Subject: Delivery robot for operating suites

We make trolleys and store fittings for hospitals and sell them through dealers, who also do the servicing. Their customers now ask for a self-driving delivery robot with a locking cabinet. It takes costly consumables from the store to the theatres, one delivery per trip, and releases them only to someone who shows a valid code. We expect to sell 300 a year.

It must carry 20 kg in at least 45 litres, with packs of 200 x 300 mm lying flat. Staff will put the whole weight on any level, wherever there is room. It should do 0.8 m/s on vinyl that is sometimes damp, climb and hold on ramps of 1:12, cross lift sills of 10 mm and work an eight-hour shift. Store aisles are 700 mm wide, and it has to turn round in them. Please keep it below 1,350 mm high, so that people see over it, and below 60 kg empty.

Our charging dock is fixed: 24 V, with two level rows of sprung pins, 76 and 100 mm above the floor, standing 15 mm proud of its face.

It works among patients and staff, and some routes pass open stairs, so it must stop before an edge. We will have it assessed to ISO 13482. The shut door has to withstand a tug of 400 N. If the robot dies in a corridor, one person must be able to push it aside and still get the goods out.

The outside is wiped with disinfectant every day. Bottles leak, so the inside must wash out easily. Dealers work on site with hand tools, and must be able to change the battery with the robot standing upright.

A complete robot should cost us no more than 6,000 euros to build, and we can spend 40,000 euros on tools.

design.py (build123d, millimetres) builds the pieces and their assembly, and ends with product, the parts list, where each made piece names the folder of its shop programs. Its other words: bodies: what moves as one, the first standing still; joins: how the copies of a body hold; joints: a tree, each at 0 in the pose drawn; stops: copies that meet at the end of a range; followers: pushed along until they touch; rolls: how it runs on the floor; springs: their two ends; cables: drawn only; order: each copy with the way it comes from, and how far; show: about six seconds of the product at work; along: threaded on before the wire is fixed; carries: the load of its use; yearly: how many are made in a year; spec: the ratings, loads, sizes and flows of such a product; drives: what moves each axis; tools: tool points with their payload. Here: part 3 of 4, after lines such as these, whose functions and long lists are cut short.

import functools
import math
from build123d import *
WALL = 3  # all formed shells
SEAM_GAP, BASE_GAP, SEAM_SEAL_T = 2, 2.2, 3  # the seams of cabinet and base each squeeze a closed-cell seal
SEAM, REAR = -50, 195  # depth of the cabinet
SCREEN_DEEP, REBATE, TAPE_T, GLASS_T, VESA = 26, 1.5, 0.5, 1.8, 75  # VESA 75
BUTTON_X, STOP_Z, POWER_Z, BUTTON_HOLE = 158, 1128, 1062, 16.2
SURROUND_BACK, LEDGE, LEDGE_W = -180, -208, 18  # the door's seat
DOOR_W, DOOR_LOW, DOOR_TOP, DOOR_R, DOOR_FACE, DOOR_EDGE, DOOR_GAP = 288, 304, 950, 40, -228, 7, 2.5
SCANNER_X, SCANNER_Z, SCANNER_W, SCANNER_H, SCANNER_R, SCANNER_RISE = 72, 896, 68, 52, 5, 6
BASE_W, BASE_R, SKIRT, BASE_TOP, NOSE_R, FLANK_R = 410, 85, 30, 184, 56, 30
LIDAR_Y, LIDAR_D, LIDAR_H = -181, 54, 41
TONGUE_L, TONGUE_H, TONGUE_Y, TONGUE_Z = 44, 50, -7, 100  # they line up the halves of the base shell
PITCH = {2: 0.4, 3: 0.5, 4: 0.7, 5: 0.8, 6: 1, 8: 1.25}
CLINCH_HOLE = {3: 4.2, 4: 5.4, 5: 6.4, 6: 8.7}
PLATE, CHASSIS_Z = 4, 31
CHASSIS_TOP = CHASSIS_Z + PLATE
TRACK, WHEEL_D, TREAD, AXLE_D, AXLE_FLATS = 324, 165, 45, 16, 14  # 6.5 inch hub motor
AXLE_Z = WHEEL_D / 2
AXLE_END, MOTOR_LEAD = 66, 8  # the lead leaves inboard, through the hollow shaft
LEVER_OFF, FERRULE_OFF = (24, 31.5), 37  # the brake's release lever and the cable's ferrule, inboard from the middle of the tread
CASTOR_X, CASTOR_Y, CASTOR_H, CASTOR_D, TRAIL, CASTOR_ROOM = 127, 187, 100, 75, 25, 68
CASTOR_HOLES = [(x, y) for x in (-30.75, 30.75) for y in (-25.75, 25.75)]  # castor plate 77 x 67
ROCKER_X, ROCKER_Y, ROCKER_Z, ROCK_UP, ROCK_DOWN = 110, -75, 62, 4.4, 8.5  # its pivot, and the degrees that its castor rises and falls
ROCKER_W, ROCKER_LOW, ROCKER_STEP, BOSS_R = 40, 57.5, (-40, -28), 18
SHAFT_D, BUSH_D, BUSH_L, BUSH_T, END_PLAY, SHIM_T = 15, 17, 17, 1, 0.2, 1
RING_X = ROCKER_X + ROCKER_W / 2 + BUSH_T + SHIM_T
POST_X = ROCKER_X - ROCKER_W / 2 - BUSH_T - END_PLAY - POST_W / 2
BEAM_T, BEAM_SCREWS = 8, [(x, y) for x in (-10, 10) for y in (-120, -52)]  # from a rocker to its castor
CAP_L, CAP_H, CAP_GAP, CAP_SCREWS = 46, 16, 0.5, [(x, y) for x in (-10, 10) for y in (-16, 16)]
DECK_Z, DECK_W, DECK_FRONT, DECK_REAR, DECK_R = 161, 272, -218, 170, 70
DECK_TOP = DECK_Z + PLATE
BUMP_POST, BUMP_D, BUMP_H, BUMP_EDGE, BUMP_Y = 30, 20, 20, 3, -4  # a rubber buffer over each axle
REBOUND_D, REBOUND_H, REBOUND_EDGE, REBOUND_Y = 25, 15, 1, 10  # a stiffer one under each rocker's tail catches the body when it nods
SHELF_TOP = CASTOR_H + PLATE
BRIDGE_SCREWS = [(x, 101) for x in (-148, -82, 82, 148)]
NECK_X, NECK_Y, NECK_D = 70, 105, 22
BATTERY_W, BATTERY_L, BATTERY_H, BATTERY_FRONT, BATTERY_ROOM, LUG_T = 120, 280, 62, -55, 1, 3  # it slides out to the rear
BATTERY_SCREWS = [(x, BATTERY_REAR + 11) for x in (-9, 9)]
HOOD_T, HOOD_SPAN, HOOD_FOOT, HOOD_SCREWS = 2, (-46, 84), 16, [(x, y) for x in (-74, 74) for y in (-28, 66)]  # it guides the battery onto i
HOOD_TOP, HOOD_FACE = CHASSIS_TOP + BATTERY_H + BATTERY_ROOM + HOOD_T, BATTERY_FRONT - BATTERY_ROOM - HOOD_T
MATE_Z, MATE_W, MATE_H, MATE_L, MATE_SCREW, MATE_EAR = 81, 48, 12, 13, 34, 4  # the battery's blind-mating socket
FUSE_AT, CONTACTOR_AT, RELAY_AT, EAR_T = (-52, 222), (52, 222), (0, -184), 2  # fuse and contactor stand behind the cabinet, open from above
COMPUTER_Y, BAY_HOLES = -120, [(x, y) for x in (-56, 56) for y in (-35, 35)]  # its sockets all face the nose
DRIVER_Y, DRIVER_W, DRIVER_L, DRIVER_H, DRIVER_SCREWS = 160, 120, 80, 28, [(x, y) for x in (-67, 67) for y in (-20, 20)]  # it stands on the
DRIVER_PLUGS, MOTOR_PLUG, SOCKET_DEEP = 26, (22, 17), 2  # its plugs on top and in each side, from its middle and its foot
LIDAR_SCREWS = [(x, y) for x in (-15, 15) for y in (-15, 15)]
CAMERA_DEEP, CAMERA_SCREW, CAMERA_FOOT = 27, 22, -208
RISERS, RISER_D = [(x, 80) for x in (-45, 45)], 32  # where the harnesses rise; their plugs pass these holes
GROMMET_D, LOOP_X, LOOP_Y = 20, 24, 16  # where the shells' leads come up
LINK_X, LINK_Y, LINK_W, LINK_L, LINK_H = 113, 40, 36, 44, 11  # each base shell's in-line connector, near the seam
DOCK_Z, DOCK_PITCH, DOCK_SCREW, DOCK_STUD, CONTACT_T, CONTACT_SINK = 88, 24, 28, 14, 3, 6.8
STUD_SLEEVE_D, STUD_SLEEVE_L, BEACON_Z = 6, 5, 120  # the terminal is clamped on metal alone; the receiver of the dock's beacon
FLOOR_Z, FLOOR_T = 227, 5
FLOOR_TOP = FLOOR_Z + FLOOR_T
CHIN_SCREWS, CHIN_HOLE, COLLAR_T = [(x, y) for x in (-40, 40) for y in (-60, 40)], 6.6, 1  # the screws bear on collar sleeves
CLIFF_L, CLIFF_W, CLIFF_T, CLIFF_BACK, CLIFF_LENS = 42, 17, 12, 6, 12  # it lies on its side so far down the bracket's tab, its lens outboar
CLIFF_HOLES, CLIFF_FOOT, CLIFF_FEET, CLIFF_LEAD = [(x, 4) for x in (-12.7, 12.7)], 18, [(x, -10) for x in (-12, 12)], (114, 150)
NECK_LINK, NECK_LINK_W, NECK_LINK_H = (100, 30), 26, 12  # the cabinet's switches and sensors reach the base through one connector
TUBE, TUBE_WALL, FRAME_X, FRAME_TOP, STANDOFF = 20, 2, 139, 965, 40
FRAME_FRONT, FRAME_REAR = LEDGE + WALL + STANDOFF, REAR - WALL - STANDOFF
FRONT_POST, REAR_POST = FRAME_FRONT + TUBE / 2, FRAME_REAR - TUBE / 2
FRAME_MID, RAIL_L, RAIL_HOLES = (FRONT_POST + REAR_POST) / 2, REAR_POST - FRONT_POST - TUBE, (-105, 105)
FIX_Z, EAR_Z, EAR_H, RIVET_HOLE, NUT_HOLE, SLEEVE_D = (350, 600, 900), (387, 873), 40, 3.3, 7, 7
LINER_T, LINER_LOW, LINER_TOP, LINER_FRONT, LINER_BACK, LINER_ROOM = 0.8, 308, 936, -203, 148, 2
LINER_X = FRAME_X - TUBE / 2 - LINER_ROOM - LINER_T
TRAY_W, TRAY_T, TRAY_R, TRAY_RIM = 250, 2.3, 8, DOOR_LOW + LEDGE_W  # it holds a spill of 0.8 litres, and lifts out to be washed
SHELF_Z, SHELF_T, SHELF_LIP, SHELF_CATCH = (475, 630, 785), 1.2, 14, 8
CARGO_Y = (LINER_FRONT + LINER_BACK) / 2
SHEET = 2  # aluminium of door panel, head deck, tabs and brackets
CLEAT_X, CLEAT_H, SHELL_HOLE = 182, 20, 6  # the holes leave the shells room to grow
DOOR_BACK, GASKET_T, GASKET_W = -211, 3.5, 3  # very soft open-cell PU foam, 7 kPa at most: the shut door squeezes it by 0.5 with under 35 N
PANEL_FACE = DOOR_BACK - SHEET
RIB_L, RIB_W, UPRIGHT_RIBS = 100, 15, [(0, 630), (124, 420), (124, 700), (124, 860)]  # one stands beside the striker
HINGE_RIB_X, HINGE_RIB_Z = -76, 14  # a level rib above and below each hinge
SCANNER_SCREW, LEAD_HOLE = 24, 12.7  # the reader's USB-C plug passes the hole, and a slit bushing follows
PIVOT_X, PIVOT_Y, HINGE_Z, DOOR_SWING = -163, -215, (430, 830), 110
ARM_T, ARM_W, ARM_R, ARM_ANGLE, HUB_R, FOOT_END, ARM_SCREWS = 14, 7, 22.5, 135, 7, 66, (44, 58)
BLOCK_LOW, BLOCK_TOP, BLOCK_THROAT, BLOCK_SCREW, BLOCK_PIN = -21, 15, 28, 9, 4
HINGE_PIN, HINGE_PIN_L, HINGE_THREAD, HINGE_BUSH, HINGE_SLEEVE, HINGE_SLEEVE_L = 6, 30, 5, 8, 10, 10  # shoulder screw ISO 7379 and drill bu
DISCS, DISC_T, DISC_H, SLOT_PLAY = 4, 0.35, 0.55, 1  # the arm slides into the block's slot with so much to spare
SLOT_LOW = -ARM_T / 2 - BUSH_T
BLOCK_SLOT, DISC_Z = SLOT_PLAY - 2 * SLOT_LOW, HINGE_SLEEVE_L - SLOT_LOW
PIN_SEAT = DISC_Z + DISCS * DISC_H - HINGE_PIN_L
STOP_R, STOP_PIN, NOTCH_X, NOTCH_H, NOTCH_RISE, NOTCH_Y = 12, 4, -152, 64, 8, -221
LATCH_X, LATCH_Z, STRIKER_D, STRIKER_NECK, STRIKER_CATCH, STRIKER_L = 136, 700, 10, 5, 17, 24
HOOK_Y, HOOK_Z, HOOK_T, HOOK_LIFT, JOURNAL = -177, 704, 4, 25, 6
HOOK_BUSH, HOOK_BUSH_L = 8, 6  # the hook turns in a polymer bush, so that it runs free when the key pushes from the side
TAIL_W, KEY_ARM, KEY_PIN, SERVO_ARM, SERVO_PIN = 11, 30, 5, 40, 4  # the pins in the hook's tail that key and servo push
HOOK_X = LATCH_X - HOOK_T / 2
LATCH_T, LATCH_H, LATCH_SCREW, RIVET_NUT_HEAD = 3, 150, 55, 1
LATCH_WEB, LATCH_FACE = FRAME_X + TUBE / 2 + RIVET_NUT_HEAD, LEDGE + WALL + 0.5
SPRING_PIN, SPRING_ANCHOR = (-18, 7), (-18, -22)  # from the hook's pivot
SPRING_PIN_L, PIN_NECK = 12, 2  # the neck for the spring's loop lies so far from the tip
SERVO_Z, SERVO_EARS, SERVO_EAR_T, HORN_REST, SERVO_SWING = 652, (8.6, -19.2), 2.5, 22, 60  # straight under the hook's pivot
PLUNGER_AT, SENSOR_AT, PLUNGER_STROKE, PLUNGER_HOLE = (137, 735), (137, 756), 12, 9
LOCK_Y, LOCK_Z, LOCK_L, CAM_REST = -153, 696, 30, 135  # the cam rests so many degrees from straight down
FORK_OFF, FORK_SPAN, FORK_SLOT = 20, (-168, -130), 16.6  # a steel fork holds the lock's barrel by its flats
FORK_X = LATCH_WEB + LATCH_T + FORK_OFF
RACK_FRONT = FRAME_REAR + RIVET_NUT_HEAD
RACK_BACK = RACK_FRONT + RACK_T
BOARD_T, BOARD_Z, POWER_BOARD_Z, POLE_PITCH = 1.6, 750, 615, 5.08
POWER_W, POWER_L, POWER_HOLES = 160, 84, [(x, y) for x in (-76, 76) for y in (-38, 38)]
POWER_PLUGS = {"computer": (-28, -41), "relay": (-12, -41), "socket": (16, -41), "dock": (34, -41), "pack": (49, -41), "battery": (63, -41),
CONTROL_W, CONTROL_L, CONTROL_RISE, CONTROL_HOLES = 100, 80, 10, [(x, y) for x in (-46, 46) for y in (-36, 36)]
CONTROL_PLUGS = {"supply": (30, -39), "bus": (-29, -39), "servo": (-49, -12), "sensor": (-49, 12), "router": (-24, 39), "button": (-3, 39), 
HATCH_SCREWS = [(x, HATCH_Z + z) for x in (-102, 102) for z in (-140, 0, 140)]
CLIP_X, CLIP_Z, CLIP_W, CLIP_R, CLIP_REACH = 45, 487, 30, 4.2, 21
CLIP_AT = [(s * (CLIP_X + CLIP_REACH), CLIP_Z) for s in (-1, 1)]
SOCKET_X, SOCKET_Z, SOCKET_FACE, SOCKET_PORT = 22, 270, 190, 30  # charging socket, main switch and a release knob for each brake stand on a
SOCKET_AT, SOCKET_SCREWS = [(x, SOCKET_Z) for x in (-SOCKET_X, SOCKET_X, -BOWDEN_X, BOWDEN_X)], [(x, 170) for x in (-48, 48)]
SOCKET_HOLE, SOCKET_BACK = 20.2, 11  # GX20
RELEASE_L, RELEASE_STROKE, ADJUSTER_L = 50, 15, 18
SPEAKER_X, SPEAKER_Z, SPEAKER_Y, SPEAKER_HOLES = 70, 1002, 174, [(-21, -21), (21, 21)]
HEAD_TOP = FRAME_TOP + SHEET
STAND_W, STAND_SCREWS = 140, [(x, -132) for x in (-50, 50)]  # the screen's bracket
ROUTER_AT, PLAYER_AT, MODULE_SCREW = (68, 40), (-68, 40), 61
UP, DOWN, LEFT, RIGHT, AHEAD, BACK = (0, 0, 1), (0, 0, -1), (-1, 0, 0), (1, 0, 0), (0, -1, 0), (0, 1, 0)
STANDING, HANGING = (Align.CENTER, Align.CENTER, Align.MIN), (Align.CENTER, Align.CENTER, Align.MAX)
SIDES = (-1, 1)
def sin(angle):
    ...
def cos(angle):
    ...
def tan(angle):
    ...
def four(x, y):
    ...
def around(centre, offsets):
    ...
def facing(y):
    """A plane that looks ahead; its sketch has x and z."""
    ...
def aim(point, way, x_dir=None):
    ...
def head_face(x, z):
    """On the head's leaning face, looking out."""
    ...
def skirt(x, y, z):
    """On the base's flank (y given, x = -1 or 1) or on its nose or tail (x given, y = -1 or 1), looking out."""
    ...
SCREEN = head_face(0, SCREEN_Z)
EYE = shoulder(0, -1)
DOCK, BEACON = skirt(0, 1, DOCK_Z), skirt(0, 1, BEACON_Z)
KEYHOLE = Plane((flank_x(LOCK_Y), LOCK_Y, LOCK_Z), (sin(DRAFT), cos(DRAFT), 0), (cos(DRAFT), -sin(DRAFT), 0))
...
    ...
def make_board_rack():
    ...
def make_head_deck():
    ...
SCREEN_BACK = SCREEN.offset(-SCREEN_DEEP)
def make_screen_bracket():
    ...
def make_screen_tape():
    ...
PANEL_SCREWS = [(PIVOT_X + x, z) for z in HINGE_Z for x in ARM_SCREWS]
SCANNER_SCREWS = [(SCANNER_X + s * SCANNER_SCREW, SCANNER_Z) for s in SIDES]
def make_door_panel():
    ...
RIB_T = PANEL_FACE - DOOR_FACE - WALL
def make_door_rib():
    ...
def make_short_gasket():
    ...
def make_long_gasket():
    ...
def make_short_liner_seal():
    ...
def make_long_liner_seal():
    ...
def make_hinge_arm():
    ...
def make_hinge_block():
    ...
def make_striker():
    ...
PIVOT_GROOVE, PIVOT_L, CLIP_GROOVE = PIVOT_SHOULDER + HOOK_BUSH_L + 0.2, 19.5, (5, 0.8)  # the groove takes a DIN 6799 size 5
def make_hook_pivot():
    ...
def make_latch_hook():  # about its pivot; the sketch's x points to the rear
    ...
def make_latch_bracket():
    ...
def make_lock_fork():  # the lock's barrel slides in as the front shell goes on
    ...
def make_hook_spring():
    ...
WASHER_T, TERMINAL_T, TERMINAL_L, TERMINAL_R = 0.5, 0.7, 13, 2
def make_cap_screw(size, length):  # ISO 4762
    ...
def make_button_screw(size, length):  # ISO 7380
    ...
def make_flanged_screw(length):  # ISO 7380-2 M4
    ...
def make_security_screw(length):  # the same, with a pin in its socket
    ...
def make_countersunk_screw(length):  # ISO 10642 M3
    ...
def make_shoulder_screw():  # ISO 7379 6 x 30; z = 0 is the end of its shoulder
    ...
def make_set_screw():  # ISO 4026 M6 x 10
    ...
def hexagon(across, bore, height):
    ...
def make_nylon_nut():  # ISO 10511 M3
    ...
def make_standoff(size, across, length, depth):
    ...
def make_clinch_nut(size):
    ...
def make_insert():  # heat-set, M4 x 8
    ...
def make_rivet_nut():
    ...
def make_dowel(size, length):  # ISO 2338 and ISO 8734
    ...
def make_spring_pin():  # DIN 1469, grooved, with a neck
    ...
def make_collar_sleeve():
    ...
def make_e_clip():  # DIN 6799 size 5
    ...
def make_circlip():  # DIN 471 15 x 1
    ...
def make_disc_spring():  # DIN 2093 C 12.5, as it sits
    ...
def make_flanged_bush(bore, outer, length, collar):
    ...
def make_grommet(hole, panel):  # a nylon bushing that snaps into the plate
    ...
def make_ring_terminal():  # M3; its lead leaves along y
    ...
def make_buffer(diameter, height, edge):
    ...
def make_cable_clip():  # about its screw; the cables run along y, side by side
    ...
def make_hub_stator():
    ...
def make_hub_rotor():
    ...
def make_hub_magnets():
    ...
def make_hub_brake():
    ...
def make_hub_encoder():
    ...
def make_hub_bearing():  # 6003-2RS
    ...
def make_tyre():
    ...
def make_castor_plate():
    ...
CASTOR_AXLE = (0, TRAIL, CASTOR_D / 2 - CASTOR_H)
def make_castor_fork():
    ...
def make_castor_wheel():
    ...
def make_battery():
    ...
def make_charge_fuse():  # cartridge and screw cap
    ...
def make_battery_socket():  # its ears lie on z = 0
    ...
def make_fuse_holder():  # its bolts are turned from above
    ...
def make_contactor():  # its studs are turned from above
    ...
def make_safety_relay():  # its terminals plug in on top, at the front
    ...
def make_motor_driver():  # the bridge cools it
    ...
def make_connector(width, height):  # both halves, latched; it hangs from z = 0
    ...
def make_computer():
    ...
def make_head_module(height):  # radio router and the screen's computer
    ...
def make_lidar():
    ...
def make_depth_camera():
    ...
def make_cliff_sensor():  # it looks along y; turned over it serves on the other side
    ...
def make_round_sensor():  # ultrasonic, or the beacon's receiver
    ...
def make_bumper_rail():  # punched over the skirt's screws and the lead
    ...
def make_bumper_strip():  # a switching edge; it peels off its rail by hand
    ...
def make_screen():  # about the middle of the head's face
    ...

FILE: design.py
def make_scanner():
    with BuildPart() as scanner:
        with BuildSketch(facing(PANEL_FACE)):
            add(scanner_outline())
        extrude(amount=PANEL_FACE - DOOR_FACE + SCANNER_RISE)
        fillet(scanner.faces().sort_by(Axis.Y)[0].edges(), 1.5)
        with BuildSketch(facing(DOOR_FACE - SCANNER_RISE)):  # the lit window
            add(scanner_outline(-4))
        extrude(amount=-0.4, mode=Mode.SUBTRACT)
        with Locations(*[aim((x, PANEL_FACE, z), BACK) for x, z in SCANNER_SCREWS]):
            Hole(1.5, 6)
    return scanner.part


def make_stop_body():
    return turned((0, 0), (6.7, 0), (6.7, 5), (9, 5), (10, 4), (10, 0), (8, 0), (8, -9.5), (0, -9.5))


def make_stop_head():
    with BuildPart() as head:
        with Locations((0, 0, 13)):
            Cylinder(15, 14, align=STANDING)
        fillet(head.edges().group_by(Axis.Z)[-1], 7)
        fillet(head.edges().group_by(Axis.Z)[0], 1.5)
        with Locations((0, 0, 4)):
            Cylinder(6.6, 10, align=STANDING)
    return head.part


def make_stop_contacts():
    with BuildPart() as contacts:
        with Locations((0, 0, -9.5)):
            Box(18, 18, 18.5, align=HANGING)
        fillet(contacts.edges().filter_by(Axis.Z), 2)
        with Locations(*[(x, y, -31) for x, y in four(4.4, 6.5)]):
            Box(2.8, 0.5, 6)
    return contacts.part


def make_push_button():
    return turned((0, 2.3), (6, 2.3), (6, 1.5), (6.3, 1.5), (6.3, 2), (8.2, 2), (9, 1.2), (9, 0), (8, 0), (8, -15), (7, -15), (7, -26), (0, -26))


def make_charging_socket():  # GX20
    with BuildPart() as socket:
        add(turned((0, -2), (8.3, -2), (8.3, 11), (10, 11), (10, -SHEET), (12, -SHEET), (12, -SHEET - 2.5), (9.5, -SHEET - 2.5), (9.5, -SHEET - SOCKET_BACK), (0, -SHEET - SOCKET_BACK)))
        with Locations((0, 0, -2)):
            with PolarLocations(4.8, 4, 45):
                Cylinder(1.25, 9, align=STANDING)
    return socket.part


def make_release_body():  # the conduit seats in a screw adjuster with a lock nut
    end = -RELEASE_L - ADJUSTER_L
    with BuildPart() as body:
        add(turned((0, -30), (4.05, -30), (4.05, 3), (10, 3), (10, 0), (8, 0), (8, -RELEASE_L), (3, -RELEASE_L), (3, end + 8), (4, end + 8), (4, end), (0, end)))
        with Locations((0, 0, -RELEASE_L - 3)):
            add(hexagon(10, 5, 3))
    return body.part


def make_release_knob():
    with BuildPart() as knob:
        add(turned((0, -30), (4, -30), (4, 18), (13, 22), (13, 30), (0, 30)))
        fillet(knob.edges().group_by(Axis.Z)[-1], 3)
    return knob.part


def make_loudspeaker():
    with BuildPart() as speaker:
        with BuildSketch():
            RectangleRounded(52, 52, 5)
            with Locations(*four(21, 21)):
                Circle(1.7, mode=Mode.SUBTRACT)
            Circle(22, mode=Mode.SUBTRACT)
        extrude(amount=1)
        add(turned((0, -9), (8, -12), (19, 1), (20.5, 2.5), (22, 1), (23.4, 1), (23.4, 0), (20, -18), (20, -32), (0, -32)))
    return speaker.part


def make_servo_case():  # micro servo; its ears lie on z = 0
    with BuildPart() as servo:
        with Locations((sum(SERVO_EARS) / 2, 0, 0)):
            with Locations((0, 0, -18.6)):
                Box(22.8, 12.2, 25.4, align=STANDING)
            Box(32.3, 12.2, SERVO_EAR_T, align=STANDING)
        with Locations(*[(x, 0) for x in SERVO_EARS]):
            Hole(1.1, 3)
        Cylinder(5.8, 10.8, align=STANDING)
        with Locations((0, 0, 10.8)):
            Hole(2.45, 2)
    return servo.part


def make_servo_horn():
    with BuildPart() as horn:
        add(turned((0, 8.85), (2.4, 8.85), (2.4, 11.3), (3.6, 11.3), (3.6, 15), (0, 15)))
        with BuildSketch(Plane.XY.offset(13)):
            with Locations((8.5, 0)):
                SlotOverall(21, 4)
        extrude(amount=2)
    return horn.part


def make_lock_barrel():
    with BuildPart() as barrel:
        add(ring(19, 13.1, LOCK_L).moved(Pos(0, 0, -LOCK_L)))
        Box(19, 16, 2 * LOCK_L, mode=Mode.INTERSECT)
        add(turned((6.55, 0), (11.5, 0), (11.5, 1.5), (10.5, 2.5), (6.55, 2.5)))
    return barrel.part


def make_lock_plug():
    with BuildPart() as plug:
        with Locations((0, 0, 2.5)):
            Cylinder(6.5, LOCK_L + 2.7, align=HANGING)
            Box(2.3, 7.8, 32, mode=Mode.SUBTRACT)  # keyway
    return plug.part


def make_lock_cam():
    with BuildPart() as cam:
        with BuildSketch(Plane.XY.offset(-LOCK_L - 0.2)) as blade:
            Rectangle(40, 16, align=(Align.MIN, Align.CENTER))
            fillet(blade.vertices().group_by(Axis.X)[-1], 3)
            Circle(8)
        extrude(amount=-2)
        with BuildSketch(Plane.XY.offset(-LOCK_L - 2.2)):  # the cam's screw
            RegularPolygon(4, 6, major_radius=False)
        extrude(amount=-3.5)
    return cam.part


def make_plunger_body():
    return turned((1.55, 0), (4, 0), (4, -32), (0, -32), (0, -30), (2.6, -30), (2.6, -2), (1.55, -2))


def make_plunger_pin():  # the shut door holds it 2 short of home
    with BuildPart() as pin:
        add(turned((0, 0.5), (1.5, 0.5), (1.5, -2 - PLUNGER_STROKE), (2.55, -2 - PLUNGER_STROKE), (2.55, -18), (0, -18)))
        with Locations((0, 0, 0.5)):
            Sphere(1.5)
    return pin.part


def make_barrel_sensor():  # for the door
    return turned((0, 0), (4, 0), (4, -22), (2.5, -24), (0, -24))


# ---------------------------------------------------------------- assembly
def on(z, places, way=UP):
    return [aim((x, y, z), way) for x, y in places]


def before(y, places, way):
    return [aim((x, y, z), way) for x, z in places]


def beside(x, places, way):
    return [aim((x, y, z), way) for y, z in places]


def on_the_shaft(x, way):
    """At x on each side of the rockers' shaft, looking outward (1) or inward (-1)."""
    return [aim((s * x, ROCKER_Y, ROCKER_Z), (s * way, 0, 0), BACK) for s in SIDES]


def half_turn(side):
    """Left pieces are the right ones turned round; front pieces the rear ones."""
    return Rot(0, 0, 90 - 90 * side)


ROCKERS = [Pos(s * ROCKER_X, 0) for s in SIDES]
CAPS = [at * Pos(0, 0, AXLE_Z) for at in ROCKERS]
HUBS = [aim((s * TRACK / 2, 0, AXLE_Z), (s, 0, 0), BACK) for s in SIDES]
CASTORS = [Pos(x, y, CASTOR_H) for y, x in four(CASTOR_Y, CASTOR_X)]
LINKS = [half_turn(end) * Pos(LINK_X, LINK_Y, BASE_TOP - WALL) for end in SIDES]
HINGES = [Pos(PIVOT_X, PIVOT_Y, z) for z in HINGE_Z]
LEVEL_RIBS = [Pos(HINGE_RIB_X, PANEL_FACE - RIB_T / 2, z + s * HINGE_RIB_Z) * Rot(0, 90, 0) for z in HINGE_Z for s in SIDES]
HOOK = aim((HOOK_X, HOOK_Y, HOOK_Z), RIGHT, BACK)
SERVO = aim((LATCH_WEB + LATCH_T + SERVO_EAR_T, HOOK_Y, SERVO_Z), LEFT, UP)
STOP, POWER = (head_face(BUTTON_X, z).location for z in (STOP_Z, POWER_Z))
SOCKET, MAIN_SWITCH, *RELEASES = before(SOCKET_FACE, SOCKET_AT, BACK)
CLIFF_SENSORS = [at * CLIFF_TAB * Pos(0, 0, -CLIFF_T / 2) * Rot(0, 180 * (at.position.X * at.position.Y < 0), 0) for at in CLIFFS]
MATE = aim((0, HOOD_FACE, MATE_Z), AHEAD, RIGHT)
PLUNGER, SENSOR = before(DOOR_BACK + 2, [PLUNGER_AT, SENSOR_AT], AHEAD)
CONTROL_Y = RACK_FRONT + CONTROL_RISE
HOOK_SPRING_AT = Vector(HOOK_X + SPRING_PIN_L - PIN_NECK, HOOK_Y + SPRING_ANCHOR[0], HOOK_Z + SPRING_ANCHOR[1] + 1.5)
FLIP = Rot(180, 0, 0)
TERMINALS = [DOCK.location * Pos(*at, -STUD_SLEEVE_L) * Rot(0, 180, 0) for at in DOCK_STUDS]
LATCH_SCREWS = [(FRONT_POST, LATCH_Z + s * LATCH_SCREW) for s in SIDES]

if __name__ == "__main__":
    m3x6, m3x10, m3x16, m4x6, m4x8, m4x12, m4x30 = (make_button_screw(*size) for size in ((3, 6), (3, 10), (3, 16), (4, 6), (4, 8), (4, 12), (4, 30)))
    m5x16, m6x12, m6x16, m6x20, m8x16 = (make_button_screw(*size) for size in ((5, 16), (6, 12), (6, 16), (6, 20), (8, 16)))
    m2x5, m5x8, m5x10, m5x12, m5x30, m5x40, m8x20 = (make_cap_screw(*size) for size in ((2, 5), (5, 8), (5, 10), (5, 12), (5, 30), (5, 40), (8, 20)))
    standoff, panel_nut, cover_screw, security_screw = make_standoff(4, 7, STANDOFF, 11), hexagon(18, 16, 3), make_flanged_screw(12), make_security_screw(12)

    def each(piece, places):
        return [place * piece for place in places]

    assembly = Compound(children=[
        Location() * make_chassis_plate(),  # Chassis plate-1
        Location() * make_castor_bridge(),  # Castor bridge-1
        *each(m6x12, on(CHASSIS_TOP + PLATE, BRIDGE_SCREWS)),  # Bridge screw
        *each(make_clinch_nut(6), on(CHASSIS_Z, BRIDGE_SCREWS, DOWN)),  # Chassis nut
        *each(make_castor_plate(), CASTORS),  # Castor plate
        *each(make_castor_fork(), CASTORS),  # Castor fork
        *each(make_castor_wheel(), [at * aim(CASTOR_AXLE, RIGHT) for at in CASTORS]),  # Castor wheel
        *each(m8x16, [at * hole for at in CASTORS for hole in on(-2.5, CASTOR_HOLES, DOWN)]),  # Castor screw
        *each(hexagon(13, 8, 6.8), [at * hole * Rot(0, 0, 30) for at in CASTORS[2:] for hole in on(PLATE, CASTOR_HOLES)]),  # Castor nut
        aim((0, ROCKER_Y, ROCKER_Z), RIGHT) * make_rocker_shaft(),  # Rocker shaft-1
        *each(make_rocker_post(), [Pos(s * POST_X, 0) for s in SIDES]),  # Rocker post
        *each(make_set_screw(), before(ROCKER_Y + SHAFT_D / 2 + 10, [(s * POST_X, ROCKER_Z) for s in SIDES], BACK)),  # Shaft set screw
        *each(m6x16, on(CHASSIS_Z, POST_SCREWS, DOWN)),  # Post screw
        *each(make_rocker(), ROCKERS),  # Rocker
        *each(make_flanged_bush(SHAFT_D, BUSH_D, BUSH_L, 23), [at * aim((s * ROCKER_W / 2, ROCKER_Y, ROCKER_Z), (s, 0, 0)) for at in ROCKERS for s in SIDES]),  # Rocker bush
        *each(ring(21, SHAFT_D + 0.1, SHIM_T), on_the_shaft(RING_X, -1)),  # Rocker shim
        *each(make_circlip(), on_the_shaft(RING_X, 1)),  # Shaft circlip
        *each(make_castor_beam(), [Pos(0, 0, CASTOR_H + BEAM_T / 2) * Rot(0, 90 - 90 * s, 0) for s in SIDES]),  # Castor beam
        *each(m6x20, [at * hole for at in ROCKERS for hole in on(CASTOR_H + BEAM_T, BEAM_SCREWS)]),  # Beam screw
        *each(make_axle_cap(), CAPS),  # Axle cap
        *each(m5x30, [at * hole for at in CAPS for hole in on(CAP_GAP + CAP_H, CAP_SCREWS)]),  # Axle cap screw
        *each(make_hub_stator(), HUBS),  # Hub motor stator
        *each(make_hub_brake(), HUBS),  # Hub motor brake
        *each(make_hub_encoder(), HUBS),  # Hub motor encoder
        *each(make_hub_rotor(), HUBS),  # Hub motor rotor
        *each(make_hub_magnets(), HUBS),  # Hub motor magnets
        *each(make_hub_bearing(), [at * Pos(0, 0, z) for at in HUBS for z in (-23, 10)]),  # Hub motor bearing
        *each(make_tyre(), HUBS),  # Tyre
        *each(make_buffer(REBOUND_D, REBOUND_H, REBOUND_EDGE), on(CHASSIS_TOP, REBOUNDS, DOWN)),  # Rebound buffer
        *each(make_deck_pillar(), on(SHELF_TOP, PILLARS)),  # Deck pillar
        *each(m6x16, on(CASTOR_H, PILLARS, DOWN)),  # Pillar screw
        Location() * make_deck_plate(),  # Deck plate-1
        *each(m6x16, on(DECK_TOP, POST_SCREWS + PILLARS)),  # Deck screw
        *each(make_standoff(6, 10, BUMP_POST, 14), on(DECK_Z - BUMP_POST, BUMPS)),  # Bump standoff
        *each(m6x16, on(DECK_TOP, BUMPS)),  # Bump screw
        *each(make_buffer(BUMP_D, BUMP_H, BUMP_EDGE), on(DECK_Z - BUMP_POST, BUMPS)),  # Bump stop
        *each(make_grommet(GROMMET_D, PLATE), on(DECK_TOP, DECK_GROMMETS)),  # Deck grommet
        *each(make_grommet(RISER_D, PLATE), on(DECK_TOP, RISERS)),  # Deck harness grommet
        Location() * make_battery_hood(),  # Battery hood-1
        *each(m4x6, on(CHASSIS_TOP + HOOD_T, HOOD_SCREWS)),  # Hood screw
        MATE * make_battery_socket(),  # Battery socket-1
        *each(m3x6, [MATE * Pos(s * MATE_SCREW, 0, MATE_EAR) for s in SIDES]),  # Socket screw
        Location() * make_battery(),  # Battery-1
        CHARGE_FUSE * make_charge_fuse(),  # Charge fuse-1
        *each(m5x8, on(CHASSIS_TOP + LUG_T, BATTERY_SCREWS)),  # Battery screw
        Pos(*FUSE_AT, SHELF_TOP) * make_fuse_holder(),  # Main fuse-1
        Pos(*CONTACTOR_AT, SHELF_TOP) * make_contactor(),  # Contactor-1
        Pos(*RELAY_AT, CHASSIS_TOP) * make_safety_relay(),  # Safety relay-1
        *each(m4x6, on(SHELF_TOP + EAR_T, GEAR_SCREWS) + on(CHASSIS_TOP + EAR_T, RELAY_SCREWS)),  # Switchgear screw
        Pos(0, COMPUTER_Y, DECK_Z) * FLIP * make_computer(),  # Computer-1
        *each(m3x6, on(DECK_Z - EAR_T, around((0, COMPUTER_Y), BAY_HOLES), DOWN)),  # Computer screw
        Pos(0, DRIVER_Y, SHELF_TOP) * make_motor_driver(),  # Motor driver-1
        *each(m4x6, on(SHELF_TOP + EAR_T, around((0, DRIVER_Y), DRIVER_SCREWS))),  # Driver screw
        Pos(0, LIDAR_Y, DECK_TOP) * make_lidar(),  # Lidar-1
        *each(m3x10, on(DECK_Z, around((0, LIDAR_Y), LIDAR_SCREWS), DOWN)),  # Lidar screw
        Location() * make_camera_bracket(),  # Camera bracket-1
        CAMERA_BACK.location * make_depth_camera(),  # Depth camera-1
        *each(m3x6, [CAMERA_BACK.location * at for at in on(-SHEET, [(s * CAMERA_SCREW, 0) for s in SIDES], DOWN)]),  # Camera screw
        *each(m3x6, on(DECK_Z - SHEET, CAMERA_FEET, DOWN)),  # Camera bracket screw
        Location() * make_nose_shell(),  # Nose shell-1
        Location() * make_tail_shell(),  # Tail shell-1
        *each(make_base_tongue(), [skirt(s, TONGUE_Y, TONGUE_Z).offset(-2 * WALL).location for s in SIDES]),  # Base tongue
        *each(make_base_gasket(), [Pos(0, (SEAM_SEAL_T - BASE_GAP) / 2) * half_turn(s) for s in SIDES]),  # Base gasket
        *each(make_connector(LINK_W, LINK_H), LINKS),  # Shell connector
        *each(make_flanged_screw(8), [at.location for at in SKIRT_SCREWS]),  # Skirt screw
        EYE.location * make_camera_window(),  # Camera window-1
        *each(make_round_sensor(), [at.location for at in SONARS]),  # Ultrasonic sensor
        BEACON.location * make_round_sensor(),  # Beacon receiver-1
        *each(make_bumper_rail(), map(half_turn, SIDES)),  # Bumper rail
        *each(make_bumper_strip(), map(half_turn, SIDES)),  # Bumper strip
        *each(make_dock_contact(), [DOCK.location * Pos(0, s * DOCK_PITCH / 2) * half_turn(s) for s in SIDES]),  # Dock contact
        *each(make_countersunk_screw(12), [DOCK.location * at for at in on(CONTACT_T - 0.04, DOCK_HOLES)]),  # Contact screw
        *each(ring(7, 3.2, WASHER_T), [DOCK.location * at for at in on(-WALL, DOCK_HOLES, DOWN)]),  # Contact washer
        *each(make_countersunk_screw(16), [DOCK.location * at for at in on(CONTACT_T - 0.04, DOCK_STUDS)]),  # Terminal screw
        *each(ring(STUD_SLEEVE_D, 3.2, STUD_SLEEVE_L), [DOCK.location * at for at in on(0, DOCK_STUDS, DOWN)]),  # Terminal sleeve
        *each(make_ring_terminal(), TERMINALS),  # Ring terminal
        *each(make_nylon_nut(), [DOCK.location * at for at in on(-WALL - WASHER_T, DOCK_HOLES, DOWN)] + [at * Pos(0, 0, TERMINAL_T) * Rot(0, 0, 30) for at in TERMINALS]),  # Contact nut
        *each(make_neck_post(), on(DECK_TOP, four(NECK_X, NECK_Y))),  # Neck post
        *each(m8x20, on(DECK_Z, four(NECK_X, NECK_Y), DOWN) + on(FLOOR_TOP, four(NECK_X, NECK_Y))),  # Neck screw
        Location() * make_neck_cover(),  # Neck cover-1
        Location() * make_neck_sleeve(),  # Neck sleeve-1
        *each(make_collar_sleeve(), on(FLOOR_Z - 2 * WALL, CHIN_SCREWS, DOWN)),  # Collar sleeve
        *each(m4x12, on(FLOOR_Z - 2 * WALL - COLLAR_T, CHIN_SCREWS, DOWN)),  # Neck cover screw
        Location() * make_floor_plate(),  # Floor plate-1
        *each(make_grommet(GROMMET_D, FLOOR_T), on(FLOOR_TOP, GROMMETS)),  # Floor grommet
        *each(make_grommet(RISER_D, FLOOR_T), on(FLOOR_TOP, RISERS)),  # Floor harness grommet
        *each(make_grommet(LEAD_HOLE, FLOOR_T), on(FLOOR_TOP, CLIFF_LEADS)),  # Sensor grommet
        *each(make_cliff_bracket(), CLIFFS),  # Cliff bracket
        *each(m4x6, on(FLOOR_Z - SHEET, CLIFF_SCREWS, DOWN)),  # Cliff bracket screw
        *each(make_cliff_sensor(), CLIFF_SENSORS),  # Cliff sensor
        *each(m3x16, [at * CLIFF_TAB * hole for at in CLIFFS for hole in on(-CLIFF_T, CLIFF_HOLES, DOWN)]),  # Cliff sensor screw
        Pos(*NECK_LINK, FLOOR_TOP) * FLIP * make_connector(NECK_LINK_W, NECK_LINK_H),  # Neck connector-1
        Location() * make_socket_panel(),  # Socket panel-1
        *each(m4x6, on(FLOOR_TOP + SHEET, SOCKET_SCREWS)),  # Socket panel screw
        MAIN_SWITCH * make_push_button(),  # Main switch-1
        *each(make_release_body(), RELEASES),  # Brake release body
        *each(make_release_knob(), RELEASES),  # Brake release knob
        *each(make_clinch_nut(5), on(FLOOR_Z, FRAME_SCREWS, DOWN) + on(HEAD_TOP, FRAME_SCREWS)),  # Frame nut
        Pos(-FRAME_X, FRONT_POST) * make_hinge_upright(),  # Hinge upright-1
        Pos(FRAME_X, FRONT_POST) * make_latch_upright(),  # Latch upright-1
        *each(make_rear_upright(), [Pos(s * FRAME_X, REAR_POST) for s in SIDES]),  # Rear upright
        *each(make_side_rail(), [aim((s * FRAME_X, FRAME_MID, z), AHEAD, way) for s in SIDES for z, way in ((FLOOR_TOP + TUBE / 2, RIGHT), (FRAME_TOP - TUBE / 2, LEFT))]),  # Side rail
        *each(make_cross_rail(), [aim((0, y, z - TUBE / 2), RIGHT, AHEAD) for y in (FRONT_POST, REAR_POST) for z in (LINER_LOW, FRAME_TOP)]),  # Cross rail
        *each(m5x10, on(FLOOR_TOP + TUBE_WALL, FRAME_SCREWS)),  # Frame screw
        *each(m5x8, on(FRAME_TOP - TUBE_WALL, FRAME_SCREWS, DOWN)),  # Head deck screw
        Location() * make_liner_floor(),  # Liner floor-1
        Location() * make_liner_wrap(),  # Liner wrap-1
        *each(make_liner_side(), [Pos(-LINER_X, 0, sum(EAR_Z)) * Rot(0, 180, 0), Pos(LINER_X, 0)]),  # Liner side
        *each(make_shelf_rail(), [Pos(s * LINER_X, CARGO_Y, z) * half_turn(-s) for s in SIDES for z in SHELF_Z]),  # Shelf rail
        *each(m5x16, before(FRAME_REAR + RIVET_NUT_HEAD + LINER_T, LINER_SCREWS, BACK)),  # Liner screw
        *each(make_shelf(), [Pos(0, CARGO_Y, z) for z in SHELF_Z]),  # Shelf
        Pos(0, 0, TRAY_RIM) * Rot(0, 180, 0) * make_spill_tray(),  # Spill tray-1
        *each(standoff, before(FRAME_FRONT, SHELL_SCREWS, AHEAD)),  # Surround standoff
        *each(make_cleat_tab(), [aim((x, FRAME_FRONT + TUBE, z), BACK, (x, 0, 0)) for x, z in SHELL_SCREWS]),  # Cleat tab
        *each(ring(SLEEVE_D, 4.3, TUBE - TUBE_WALL), before(FRAME_FRONT + TUBE_WALL, SHELL_SCREWS, BACK)),  # Tube sleeve
        *each(m4x30, before(FRAME_FRONT + TUBE + SHEET, SHELL_SCREWS, BACK)),  # Front standoff screw
        *each(m4x12, before(FRAME_REAR - TUBE_WALL, SHELL_SCREWS, AHEAD)),  # Rear standoff screw
        *each(standoff, before(FRAME_REAR, SHELL_SCREWS, BACK)),  # Rear standoff
        Location() * make_board_rack(),  # Board rack-1

        *each(m5x16, before(RACK_BACK, RACK_SCREWS, BACK)),  # Rack fixing screw
        *each(ring(CLINCH_HOLE[3], 3, CONTROL_RISE), before(RACK_FRONT, POWER_SCREWS, BACK)),  # Power board standoff
        aim((0, CONTROL_Y, POWER_BOARD_Z), BACK, LEFT) * make_power_board(),  # Power board-1
        *each(m3x6, before(CONTROL_Y + BOARD_T, POWER_SCREWS, BACK)),  # Power board screw
        *each(ring(CLINCH_HOLE[3], 3, CONTROL_RISE), before(RACK_FRONT, CONTROL_SCREWS, BACK)),  # Control board standoff
        aim((0, CONTROL_Y, BOARD_Z), BACK, LEFT) * make_control_board(),  # Control board-1
        *each(m3x6, before(CONTROL_Y + BOARD_T, CONTROL_SCREWS, BACK)),  # Control board screw
        *each(standoff, before(RACK_BACK, HATCH_SCREWS, BACK)),  # Hatch standoff
        *each(m4x12, before(RACK_FRONT, HATCH_SCREWS, AHEAD)),  # Rack screw
        *each(make_clinch_nut(4), before(RACK_FRONT, CLIP_AT, AHEAD)),  # Clip nut
        *each(make_cable_clip(), [aim((x, RACK_BACK, z), BACK, (x, 0, 0)) for x, z in CLIP_AT]),  # Cable clip
        *each(m4x8, before(RACK_BACK + 2.4, CLIP_AT, BACK)),  # Clip screw
        Location() * make_head_deck(),  # Head deck-1
        Location() * make_screen_bracket(),  # Screen bracket-1
        *each(make_clinch_nut(4), on(FRAME_TOP, STAND_SCREWS + MODULE_SCREWS, DOWN)),  # Head nut
        Pos(*ROUTER_AT, HEAD_TOP) * make_head_module(26),  # Radio router-1
        Pos(*PLAYER_AT, HEAD_TOP) * make_head_module(22),  # Screen computer-1
        *each(m4x6, on(HEAD_TOP + SHEET, STAND_SCREWS) + on(HEAD_TOP + EAR_T, MODULE_SCREWS)),  # Head screw
        *each(make_loudspeaker(), [aim((s * SPEAKER_X, SPEAKER_Y, SPEAKER_Z), BACK, LEFT) for s in SIDES]),  # Loudspeaker
        *each(make_clinch_nut(3), before(SPEAKER_Y - SHEET, SPEAKER_SCREWS, AHEAD)),  # Loudspeaker nut
        *each(m3x6, before(SPEAKER_Y + 1, SPEAKER_SCREWS, BACK)),  # Loudspeaker screw
        *each(make_hinge_block(), HINGES),  # Hinge block
        *each(m5x12, before(FRAME_FRONT + TUBE_WALL, [(-FRAME_X, z + s * BLOCK_SCREW) for z in HINGE_Z for s in SIDES], BACK)),  # Hinge screw
        *each(make_dowel(BLOCK_PIN, 12), before(FRAME_FRONT + 4, [(-FRAME_X, z) for z in HINGE_Z], AHEAD)),  # Block dowel
        *each(make_hinge_arm(), HINGES),  # Hinge arm
        *each(make_flanged_bush(HINGE_PIN, HINGE_BUSH, 6, 12), [at * aim((0, 0, s * ARM_T / 2), (0, 0, s)) for at in HINGES for s in SIDES]),  # Hinge bush
        *each(ring(HINGE_SLEEVE, HINGE_PIN + 0.02, HINGE_SLEEVE_L), [at * Pos(0, 0, -SLOT_LOW) for at in HINGES]),  # Hinge sleeve
        *each(make_disc_spring(), [at * aim((0, 0, DISC_Z + (k + k % 2) * DISC_H), (UP, DOWN)[k % 2]) for at in HINGES for k in range(DISCS)]),  # Disc spring
        *each(make_shoulder_screw(), [at * Pos(0, 0, PIN_SEAT) for at in HINGES]),  # Hinge pin
        *each(make_dowel(STOP_PIN, 32), [at * Pos(*STOP_AT, BLOCK_TOP - 32) for at in HINGES]),  # Door stop pin
        Location() * make_latch_bracket(),  # Latch bracket-1
        *each(make_rivet_nut(), beside(FRAME_X + TUBE / 2, LATCH_SCREWS, RIGHT) + before(FRAME_REAR, LINER_SCREWS + RACK_SCREWS, BACK)),  # Rivet nut
        *each(ring(10, 5.3, FORK_OFF), beside(LATCH_WEB + LATCH_T, LATCH_SCREWS, RIGHT)),  # Fork spacer
        Location() * make_lock_fork(),  # Lock fork-1
        *each(m5x40, beside(FORK_X + LATCH_T, LATCH_SCREWS, RIGHT)),  # Latch screw
        aim((LATCH_WEB, HOOK_Y, HOOK_Z), LEFT) * make_hook_pivot(),  # Hook pivot-1
        aim((LATCH_WEB + LATCH_T, HOOK_Y, HOOK_Z), RIGHT) * m4x8,  # Pivot screw-1
        HOOK * make_latch_hook(),  # Latch hook-1
        HOOK * Pos(0, 0, HOOK_T) * make_flanged_bush(JOURNAL, HOOK_BUSH, HOOK_BUSH_L, 12),  # Hook bush-1
        aim((LATCH_WEB - PIVOT_GROOVE, HOOK_Y, HOOK_Z), LEFT, AHEAD) * make_e_clip(),  # Hook clip-1
        HOOK * Pos(0, -KEY_ARM) * make_dowel(KEY_PIN, 32),  # Key pin-1
        HOOK * Pos(0, -SERVO_ARM) * make_dowel(SERVO_PIN, 10),  # Servo pin-1
        *each(make_spring_pin(), [HOOK * Pos(SPRING_PIN), HOOK * Pos(*SPRING_ANCHOR, 2 * (SPRING_PIN_L - PIN_NECK)) * FLIP]),  # Spring pin
        Pos(HOOK_SPRING_AT) * make_hook_spring(),  # Hook spring-1
        SERVO * make_servo_case(),  # Lock servo case-1
        SERVO * Rot(0, 0, HORN_REST) * make_servo_horn(),  # Lock servo horn-1
        *each(m2x5, [SERVO * Pos(x, 0) * FLIP for x in SERVO_EARS]),  # Servo screw
        PLUNGER * make_plunger_body(),  # Door plunger body-1
        PLUNGER * make_plunger_pin(),  # Door plunger pin-1
        SENSOR * make_barrel_sensor(),  # Door sensor-1
        *each(hexagon(13, 8, 4), before(LATCH_FACE + LATCH_T, [PLUNGER_AT, SENSOR_AT], BACK)),  # Lock nut
        Location() * make_front_shell(),  # Front shell-1
        Location() * make_seam_seal(),  # Seam seal-1
        Location() * make_left_seam_rib(),  # Left seam rib-1
        Location() * make_right_seam_rib(),  # Right seam rib-1
        *each(make_shell_cleat(), [Pos(0, 0, z) * Rot(0, 180 * (x < 0), 0) for x, z in SHELL_SCREWS]),  # Shell cleat
        *each(make_insert(), before(FRAME_FRONT + TUBE, [(s * CLEAT_X, z) for s in SIDES for z in FIX_Z], BACK)),  # Cleat insert
        *each(m4x8, before(FRAME_FRONT + TUBE + SHEET, [(s * CLEAT_X, z) for s in SIDES for z in FIX_Z], BACK)),  # Cleat screw
        SCREEN.offset(-REBATE).location * make_screen_tape(),  # Screen tape-1
        SCREEN.location * make_screen(),  # Touch screen-1
        *each(m4x8, [SCREEN_BACK.location * at for at in on(-SHEET, four(VESA / 2, VESA / 2), DOWN)]),  # Screen screw
        STOP * make_stop_body(),  # Emergency stop body-1
        STOP * make_stop_head(),  # Emergency stop head-1
        STOP * make_stop_contacts(),  # Emergency stop contacts-1
        STOP * Pos(0, 0, -WALL) * FLIP * panel_nut,  # Emergency stop nut-1
        POWER * make_push_button(),  # Power button-1
        *each(panel_nut, [POWER * Pos(0, 0, -WALL) * FLIP] + [at * Pos(0, 0, -SHEET) * FLIP for at in (MAIN_SWITCH, *RELEASES)]),  # Panel nut
        SOCKET * make_charging_socket(),  # Charging socket-1
        SOCKET * hexagon(23, 20, 2),  # Charging socket nut-1
        KEYHOLE.location * make_lock_barrel(),  # Key lock barrel-1
        KEYHOLE.location * make_lock_plug(),  # Key lock plug-1
        KEYHOLE.location * Rot(0, 0, CAM_REST - 90) * make_lock_cam(),  # Key lock cam-1
        KEYHOLE.offset(-WALL - 3).location * hexagon(22, 19, 3),  # Key lock nut-1
        Location() * make_door_surround(),  # Door surround-1
        *each(cover_screw, before(LEDGE, SHELL_SCREWS, AHEAD)),  # Surround screw
        Location() * make_long_gasket(),  # Long gasket-1
        Location() * make_short_gasket(),  # Short gasket-1
        Location() * make_long_liner_seal(),  # Long liner seal-1
        Location() * make_short_liner_seal(),  # Short liner seal-1
        Location() * make_door_panel(),  # Door panel-1
        *each(make_clinch_nut(4), before(PANEL_FACE, PANEL_SCREWS, AHEAD)),  # Door nut
        *each(cover_screw, before(DOOR_BACK + ARM_W, PANEL_SCREWS, BACK)),  # Door screw
        aim((LATCH_X, PANEL_FACE, LATCH_Z), AHEAD) * m4x8,  # Striker screw, thread lock-1
        aim((LATCH_X, DOOR_BACK, LATCH_Z), BACK) * make_striker(),  # Striker-1
        aim((DOOR_LEAD[0], PANEL_FACE, DOOR_LEAD[1]), AHEAD) * make_grommet(LEAD_HOLE, SHEET),  # Door grommet-1
        Location() * make_scanner(),  # Code reader-1
        *each(m3x6, before(DOOR_BACK, SCANNER_SCREWS, BACK)),  # Reader screw
        *each(make_door_rib(), [Pos(x, PANEL_FACE - RIB_T / 2, z) for x, z in UPRIGHT_RIBS] + LEVEL_RIBS),  # Door rib
        Location() * make_door_skin(),  # Door skin-1
        Location() * make_rear_shell(),  # Rear shell-1
        *each(security_screw, before(REAR, SHELL_SCREWS, BACK)),  # Rear shell screw
        Location() * make_service_hatch(),  # Service hatch-1
        *each(security_screw, before(REAR + WALL, HATCH_SCREWS, BACK)),  # Hatch screw
    ])


# ---------------------------------------------------------------- product
def one(*names):
    return [f"{name}-1" for name in names]


def some(name, first, last=None, step=1):
    return [f"{name}-{k}" for k in range(first, (last or first) + 1, step)]


def made(name, material, finish, **more):
    return {name: {"folder": name.lower().replace(" ", "_"), "material": material, "finish": finish, **more}}


def thread(male, size, start, way, length, pitch=None):
    end = Vector(start) + Vector(way) * length
    return {"male": male, "d": size, "pitch": pitch or PITCH[size], "from": list(Vector(start)), "to": list(end)}


def unit(what, material, finish, grams, *threads, **more):
    return {"bought": what, "material": material, "finish": finish, "grams": grams, **({"threads": list(threads)} if threads else {}), **more}


def standard(what, *names):
    return {name: {"bought": what} for name in names}


def standoffs(size, across, length, depth, grams):
    return unit(f"hexagon standoff M{size} x {length}, female-female, {across} across flats, brass", "brass", "nickel", grams,
                thread(False, size, (0, 0, 0), UP, depth), thread(False, size, (0, 0, length), DOWN, depth))


def flanged(length, drive=""):
    return unit(f"flanged button head screw ISO 7380-2 M4 x {length}, {drive}stainless, with nylon patch", STAINLESS, "stainless steel", 0.1 * length + 0.6, thread(True, 4, (0, 0, 0), DOWN, length))


def hardened_pin(size, length):
    return unit(f"hardened dowel pin ISO 8734, {size} x {length}", "bearing steel", "steel", round(0.006 * size ** 2 * length, 1))


def put(copies, way=None, travel=None, **more):
    return {"put": copies, **({"from": [round(v, 4) for v in way], "travel": travel} if way else {}), **more}


def group(name, *steps):
    return {"group": name, "steps": list(steps)}


def hinge(name, base, at, axis, *ends, **more):
    return {"name": name, "type": "hinge", "on": base, "moves": name, "at": list(at), "axis": list(axis), **({"range": list(ends)} if ends else {}), **more}


def slide(name, at, axis, *ends, **more):
    return {"name": name, "type": "slide", "on": "chassis", "moves": name, "at": list(at), "axis": list(axis), "range": list(ends), **more}


STEEL, ALUMINIUM, BAR, TUBING, STAINLESS = "mild steel S235", "aluminium 5052-H32", "aluminium 6061-T6", "aluminium 6063-T6", "stainless steel 304"
WHITE, BLACK, ZINC = "white plastic", "black plastic", "zinc steel"
HUB = "brushless hub servo motor 6.5 inch, direct drive, 24 V 250 W, 4 N m, with 4096-line encoder and 3.5 N m spring brake with cable release"
BRAKE_RELEASE = "pull knob M16 for a Bowden cable, stroke 15, that latches out, with adjuster and a 24 V signal switch"
PACK = "lithium battery pack 24 V 25 Ah, slide-in steel case, with protection board (BMS), separate charge port with an 8 A fuse, on/off input and thermistor"
INLET = "charging socket GX20, 4 pins, 10 A"
CASTOR = "plate castor 75 x 25, polyurethane, swivelling, 100 high, 75 kg"
STOP_BUTTON = "emergency stop button, M16, mushroom head 30, twist release, 2 NC, 24 V 3 A"
KEY_LOCK = "cam lock 19 x 30, cam 40, half turn, 2 keys, keyed alike"
LOCK_SERVO = "hobby servo micro 16 g, metal gears, 0.3 N m, 5 V 1.2 A, with potentiometer"
DOOR_PLUNGER = "long-stroke spring plunger M8 x 1, stroke 14, 3 to 6 N"
BUMPER = "safety switching edge 18 x 7, 24 V, that clips onto a self-adhesive rail, cut to length"
HAND = {1: "left", 2: "right"}
HOOK_COPIES = one("Latch hook", "Hook bush", "Key pin", "Servo pin", "Spring pin")
DECK_BUSHINGS = some("Deck grommet", 1, 4) + some("Deck harness grommet", 1, 2)
FLOOR_BUSHINGS = some("Floor grommet", 1, 2) + some("Floor harness grommet", 1, 2) + some("Sensor grommet", 1, 4)
CORNERS = ("front left", "front right", "rear left", "rear right")


def hub_fixed(k):
    return [f"Hub motor {part}-{k}" for part in ("stator", "brake", "encoder")]


def hub_turning(k):
    return [f"Hub motor rotor-{k}", f"Hub motor magnets-{k}", f"Tyre-{k}"] + some("Hub motor bearing", 2 * k - 1, 2 * k)


def castor(k):
    return [f"Castor {part}-{k}" for part in ("plate", "fork", "wheel")]


def rocker_copies(k):
    return ([f"{name}-{k}" for name in ("Rocker", "Castor beam", "Castor plate", "Axle cap")] + some("Rocker bush", 2 * k - 1, 2 * k) + hub_fixed(k)
            + [copy for name in ("Beam screw", "Castor screw", "Axle cap screw") for copy in some(name, 4 * k - 3, 4 * k)])


def rocker_steps(k):
    return group(f"{HAND[k]} rocker", put(some("Rocker", k)), put(some("Rocker bush", 2 * k - 1), LEFT, 20), put(some("Rocker bush", 2 * k), RIGHT, 20),
                 put(some("Castor beam", k), UP, 20), put(some("Beam screw", 4 * k - 3, 4 * k), UP, 25), put(castor(k), DOWN, 80), put(some("Castor screw", 4 * k - 3, 4 * k), DOWN, 20))


def onto_the_shaft(k, way):
    return [put(some("Rocker post", k), way, 70), put(some("Shaft set screw", k), BACK, 20), put([f"@{HAND[k]} rocker"], way, 50), put(some("Rocker shim", k), way, 10),
            put(some("Shaft circlip", k), way, 10)]


def cable(d, colour, *corners, radius=None):
    """Straight runs from corner to corner, joined by bends of over three diameters' radius. A corner that moves names its body last."""
    points = [Vector(*corner[:3]) for corner in corners]
    bodies = [corner[3] if len(corner) > 3 else "chassis" for corner in corners]
    runs = [(b - a).normalized() for a, b in zip(points, points[1:])]
    through = [(bodies[0], points[0], runs[0])]
    for body, at, arriving, leaving in zip(bodies[1:], points[1:], runs, runs[1:]):
        reach = (radius or 3.2 * d) * tan(arriving.get_angle(leaving) / 2)
        through += [(body, at - arriving * reach, arriving), (body, at + leaving * reach, leaving)]
    through.append((bodies[-1], points[-1], runs[-1]))
    return {"d": d, "finish": f"{colour} rubber", "through": [[body, [round(v, 2) for v in at], [round(v, 4) for v in way]] for body, at, way in through]}


def lead_out(plane, depth, run):
    """From the back of a panel part, straight inward."""
    return [tuple(plane.origin - plane.z_dir * reach) for reach in (depth, depth + run)]


def power_plug(name, pole=0):
    x, y = POWER_PLUGS[name]
    return -x - pole * POLE_PITCH / 2, CONTROL_WIRE_Y, POWER_BOARD_Z + y


def control_plug(name):
    x, y = CONTROL_PLUGS[name]
    return -x, CONTROL_WIRE_Y, BOARD_Z + y


def to_relay(x):
    """Forward over the battery's hood, and down into the safety relay."""
    return [(x, LANE_Y, LANE_Z), (x, RELAY_Y, LANE_Z), (x, RELAY_Y, RELAY_Z)]


def to_computer(x):
    """Forward under the computer, and round into its face."""
    return [(x, LANE_Y, DATA_Z), (x, COMPUTER_FRONT - 24, DATA_Z), (x, COMPUTER_FRONT - 24, COMPUTER_Z), (x, COMPUTER_FRONT, COMPUTER_Z)]


def climb(x, z, top):
    """From a lane under the deck to one over the driver."""
    return [(x, HOOD_SPAN[1] + 4, z), (x, DRIVER_FRONT - 12, top)]


def from_driver(x, z=None):
    return [(x, DRIVER_Y + DRIVER_PLUGS, DRIVER_TOP - SOCKET_DEEP), (x, DRIVER_Y + DRIVER_PLUGS, z or OVER_Z)]


def from_battery(x):
    return [(x, MATE_Y, MATE_Z + MATE_H / 2 + 3), (x, MATE_Y, PACK_Z)]


def to_link(end, k, x):
    """Clipped under the top of the nose (-1) or tail (1), from x to the k-th way of its connector."""
    return [(x, end * (FAN_Y + k * WAY), LINK_Z), (end * link_x(k), end * (FAN_Y + k * WAY), LINK_Z), (end * link_x(k), end * (LINK_Y + LINK_L / 2), LINK_Z)]


def link_x(k):
    return LINK_X + (k - 2.5) * WAY


def up_the_shoulder(x, end):
    """Inside the round of the nose (-1) or tail (1)."""
    return [(x, end * y, z) for y, z in SHOULDER_WAY]


def service_loop(end, k, z):
    """From a shell's connector in a loop on the deck, which lets the shell be drawn 150 off, and down to z."""
    x, y, down = end * link_x(2 + k), -end * (LINK_Y + k * WAY), end * (LOOP_X - (k - 1) * WAY)
    return [(x, end * (LINK_Y - LINK_L / 2), LINK_Z), (x, y, LINK_Z), (down, y, LINK_Z), (down, end * LOOP_Y, LINK_Z), (down, end * LOOP_Y, z)]


def way_x(side, k):
    """The harnesses are flat, one on each side; this is the k-th way from the middle."""
    return side * (CLIP_X + (k - 2) * WAY)


def up_the_back(side, k, z):
    """From z up through the neck, rearward under the liner, and up through a clip."""
    x = way_x(side, k)
    return [(x, RISER_Y, z), (x, RISER_Y, UNDER_Z), (x, SPINE_Y, UNDER_Z), (x, SPINE_Y, CLIP_Z + 22 - 2 * k)]


def into_power_board(name, pole=0):
    x, y, z = power_plug(name, pole)
    return [(x, y, z - 26), (x, y, z)]


def past_power_board(k, top):
    x = POWER_W / 2 + (k - 1) * WAY
    return [(x, SPINE_Y, POWER_BOARD_Z - POWER_L / 2 - 2 * k), (x, SPINE_Y, top)]


def from_neck_link(k, row, run):
    """Rearward from the k-th way of the neck connector's lower (-1) or upper (1) row."""
    x, y, z = NECK_LINK[0] + (k - 1.5) * (WAY + 1), NECK_LINK[1] + LINK_L / 2, NECK_LINK_Z + row * WAY / 2
    return [(x, y, z), (x, y + run, z)]


def to_neck_link(x, z, round_y, end_x):
    """From z up through the right-hand grommet, and round on the cabinet's floor into the neck connector's front."""
    y = RISER_Y - 8
    return [(x, y, z), (x, y, UNDER_Z), (x, NECK_LINK[1], NECK_LINK_Z), (x, round_y, NECK_LINK_Z), (end_x, round_y, NECK_LINK_Z), (end_x, NECK_LINK[1] - LINK_L / 2, NECK_LINK_Z)]


def to_cliff_sensor(k, z):
    """From z down through the cabinet's floor."""
    end = (CLIFF_SENSORS[k] * Pos(-CLIFF_L / 2, CLIFF_W / 2)).position
    return [(*CLIFF_LEADS[k], z), (*CLIFF_LEADS[k], end.Z), tuple(end)]


def round_hinge(angle, reach):
    return PIVOT_X + reach * cos(angle), PIVOT_Y + reach * sin(angle), DOOR_LEAD[1], "door"


# Cable ways and the floors of the sockets
LANE_Y, LANE_Z, DATA_Z, PACK_Z, CROSS_Z, OVER_Z, UNDER_Z, LINK_Z = -55, HOOD_TOP + 4, 113, 122, 135, 150, 256, BASE_TOP - WALL - LINK_H / 2
SPINE_Y, FLANK_X, FAN_Y, WAY, SHOULDER_WAY = RACK_BACK + CLIP_R, FRAME_X + 19, 150, 5, [(247, 140), (228, 168), (205, LINK_Z)]
CONTROL_WIRE_Y, RISER_Y, NECK_LINK_Z = CONTROL_Y + BOARD_T + 3.5, RISERS[0][1], FLOOR_TOP + NECK_LINK_H / 2
MATE_Y, RELAY_Y, RELAY_Z = HOOD_FACE - 11, RELAY_AT[1] - 20, CHASSIS_TOP + 42 - SOCKET_DEEP
DRIVER_FRONT, DRIVER_TOP, MOTOR_PLUG_AT = DRIVER_Y - DRIVER_L / 2, SHELF_TOP + DRIVER_H, (DRIVER_Y + MOTOR_PLUG[0], SHELF_TOP + MOTOR_PLUG[1])
COMPUTER_FRONT, COMPUTER_Z = COMPUTER_Y - 40 + SOCKET_DEEP, 146
FUSE_IN, FUSE_OUT = ([(FUSE_AT[0] + s * 13, FUSE_AT[1], z) for z in (SHELF_TOP + 31, OVER_Z)] for s in SIDES)
FUSE_SIDE, COIL_Y, CONTACTOR_SIDE = FUSE_AT[0] + 25 - SOCKET_DEEP, CONTACTOR_AT[1] - 18 + SOCKET_DEEP, CONTACTOR_AT[0] - 20 + SOCKET_DEEP
SHAFT_END, FERRULE_X, ROCKING = TRACK / 2 - AXLE_END, TRACK / 2 - FERRULE_OFF, [(s, f"{HAND[k]} rocker") for s, k in zip(SIDES, HAND)]
MODULE_FRONT, MODULE_REAR, MODULE_Z = ROUTER_AT[1] - 55 + SOCKET_DEEP, ROUTER_AT[1] + 55 - SOCKET_DEEP, HEAD_TOP + 12
DOOR_HOLLOW = DOOR_FACE + WALL + 2

# Supply rails
#   on and off:   the main switch works the battery's own discharge switch, and so cuts every rail; the chargers feed the battery's separate charge port, and no rail
#   24 V drive:   battery 24 V 25 Ah -> main fuse 30 A -> contactor -> motor driver; 4 mm2, 2 x 10.5 A at full power, 40 A for seconds
#   24 V control: main fuse -> power board, fuse 5 A; 2.5 mm2; feeds the converters, and through a 2 A fuse the safety relay and the driver's logic
#   24 V brakes:  that 2 A fuse -> two contacts of the safety relay in series -> the driver's separate brake supply -> its brake outputs -> the brakes (0.9 A)
#   12 V, 3 A:    power board -> computer, 1.7 A with lidar, camera, sonars and beacon receiver, which take 5 V from it
#   12 V, 3 A:    power board -> control board -> router 0.4 A, screen computer with touch screen and reader 1.1 A, door sensor
#   5 V, 3 A:     control board's converter -> controller, lock servo 1.2 A at stall
#   charge, 5 A:  dock contacts -> fuse and diodes, charging socket -> a fuse and diodes of its own, on the power board -> battery's charge port -> the pack's 8 A fuse; each inlet is dead unless it is fed
#                 the charge minus is a net of its own from both inlets to the pack, so that the pack's charge switch is never bridged
# Loads and inputs
#   hub motors, their brakes and encoders: motor driver, one hybrid lead each; the brakes close without supply, and a knob at the back opens each by a Bowden cable
#   stop button (2 NC): safety relay, which drops the contactor's coil, the torque enable and the brakes' supply at once, whatever the driver does; the computers stay on
#   each bumper strip and cliff sensor: an input of the relay each, that stops the robot in the same way; the relay then allows a crawl away from that side, and tells the computer which it was
#   a cliff sensor gives 24 V only while it sees floor within 1 m: a ramp of 1:12 lies inside that, a drop of 100 outside; the computer holds ramps to 0.4 m/s
#   charging cable: 24 V runs from the power board through a resistor out to the socket's third pin, back, and on to the relay; the plug shorts it to the fourth pin, and without it there is no drive
#   the dock's voltage: an optocoupler on the power board -> safety relay.  The release knobs' switches, in series: safety relay; no torque while a knob is out
#   lock servo, door sensor, power button (standby and wake): control board
#   lidar, depth camera, ultrasonic sensors, beacon receiver: computer.  RS485: computer -> motor driver -> control board
#   touch screen, loudspeakers, code reader: screen computer.  Ethernet: computer -> router -> screen computer
CABLES = [
    # drive rail and brake release
    cable(4.5, "red", *from_battery(-23), (-60, -35, PACK_Z), *climb(-60, PACK_Z, OVER_Z), *FUSE_IN[::-1]),
    cable(4.5, "red", (FUSE_SIDE, 216, 126), (CONTACTOR_SIDE, 216, 126)),
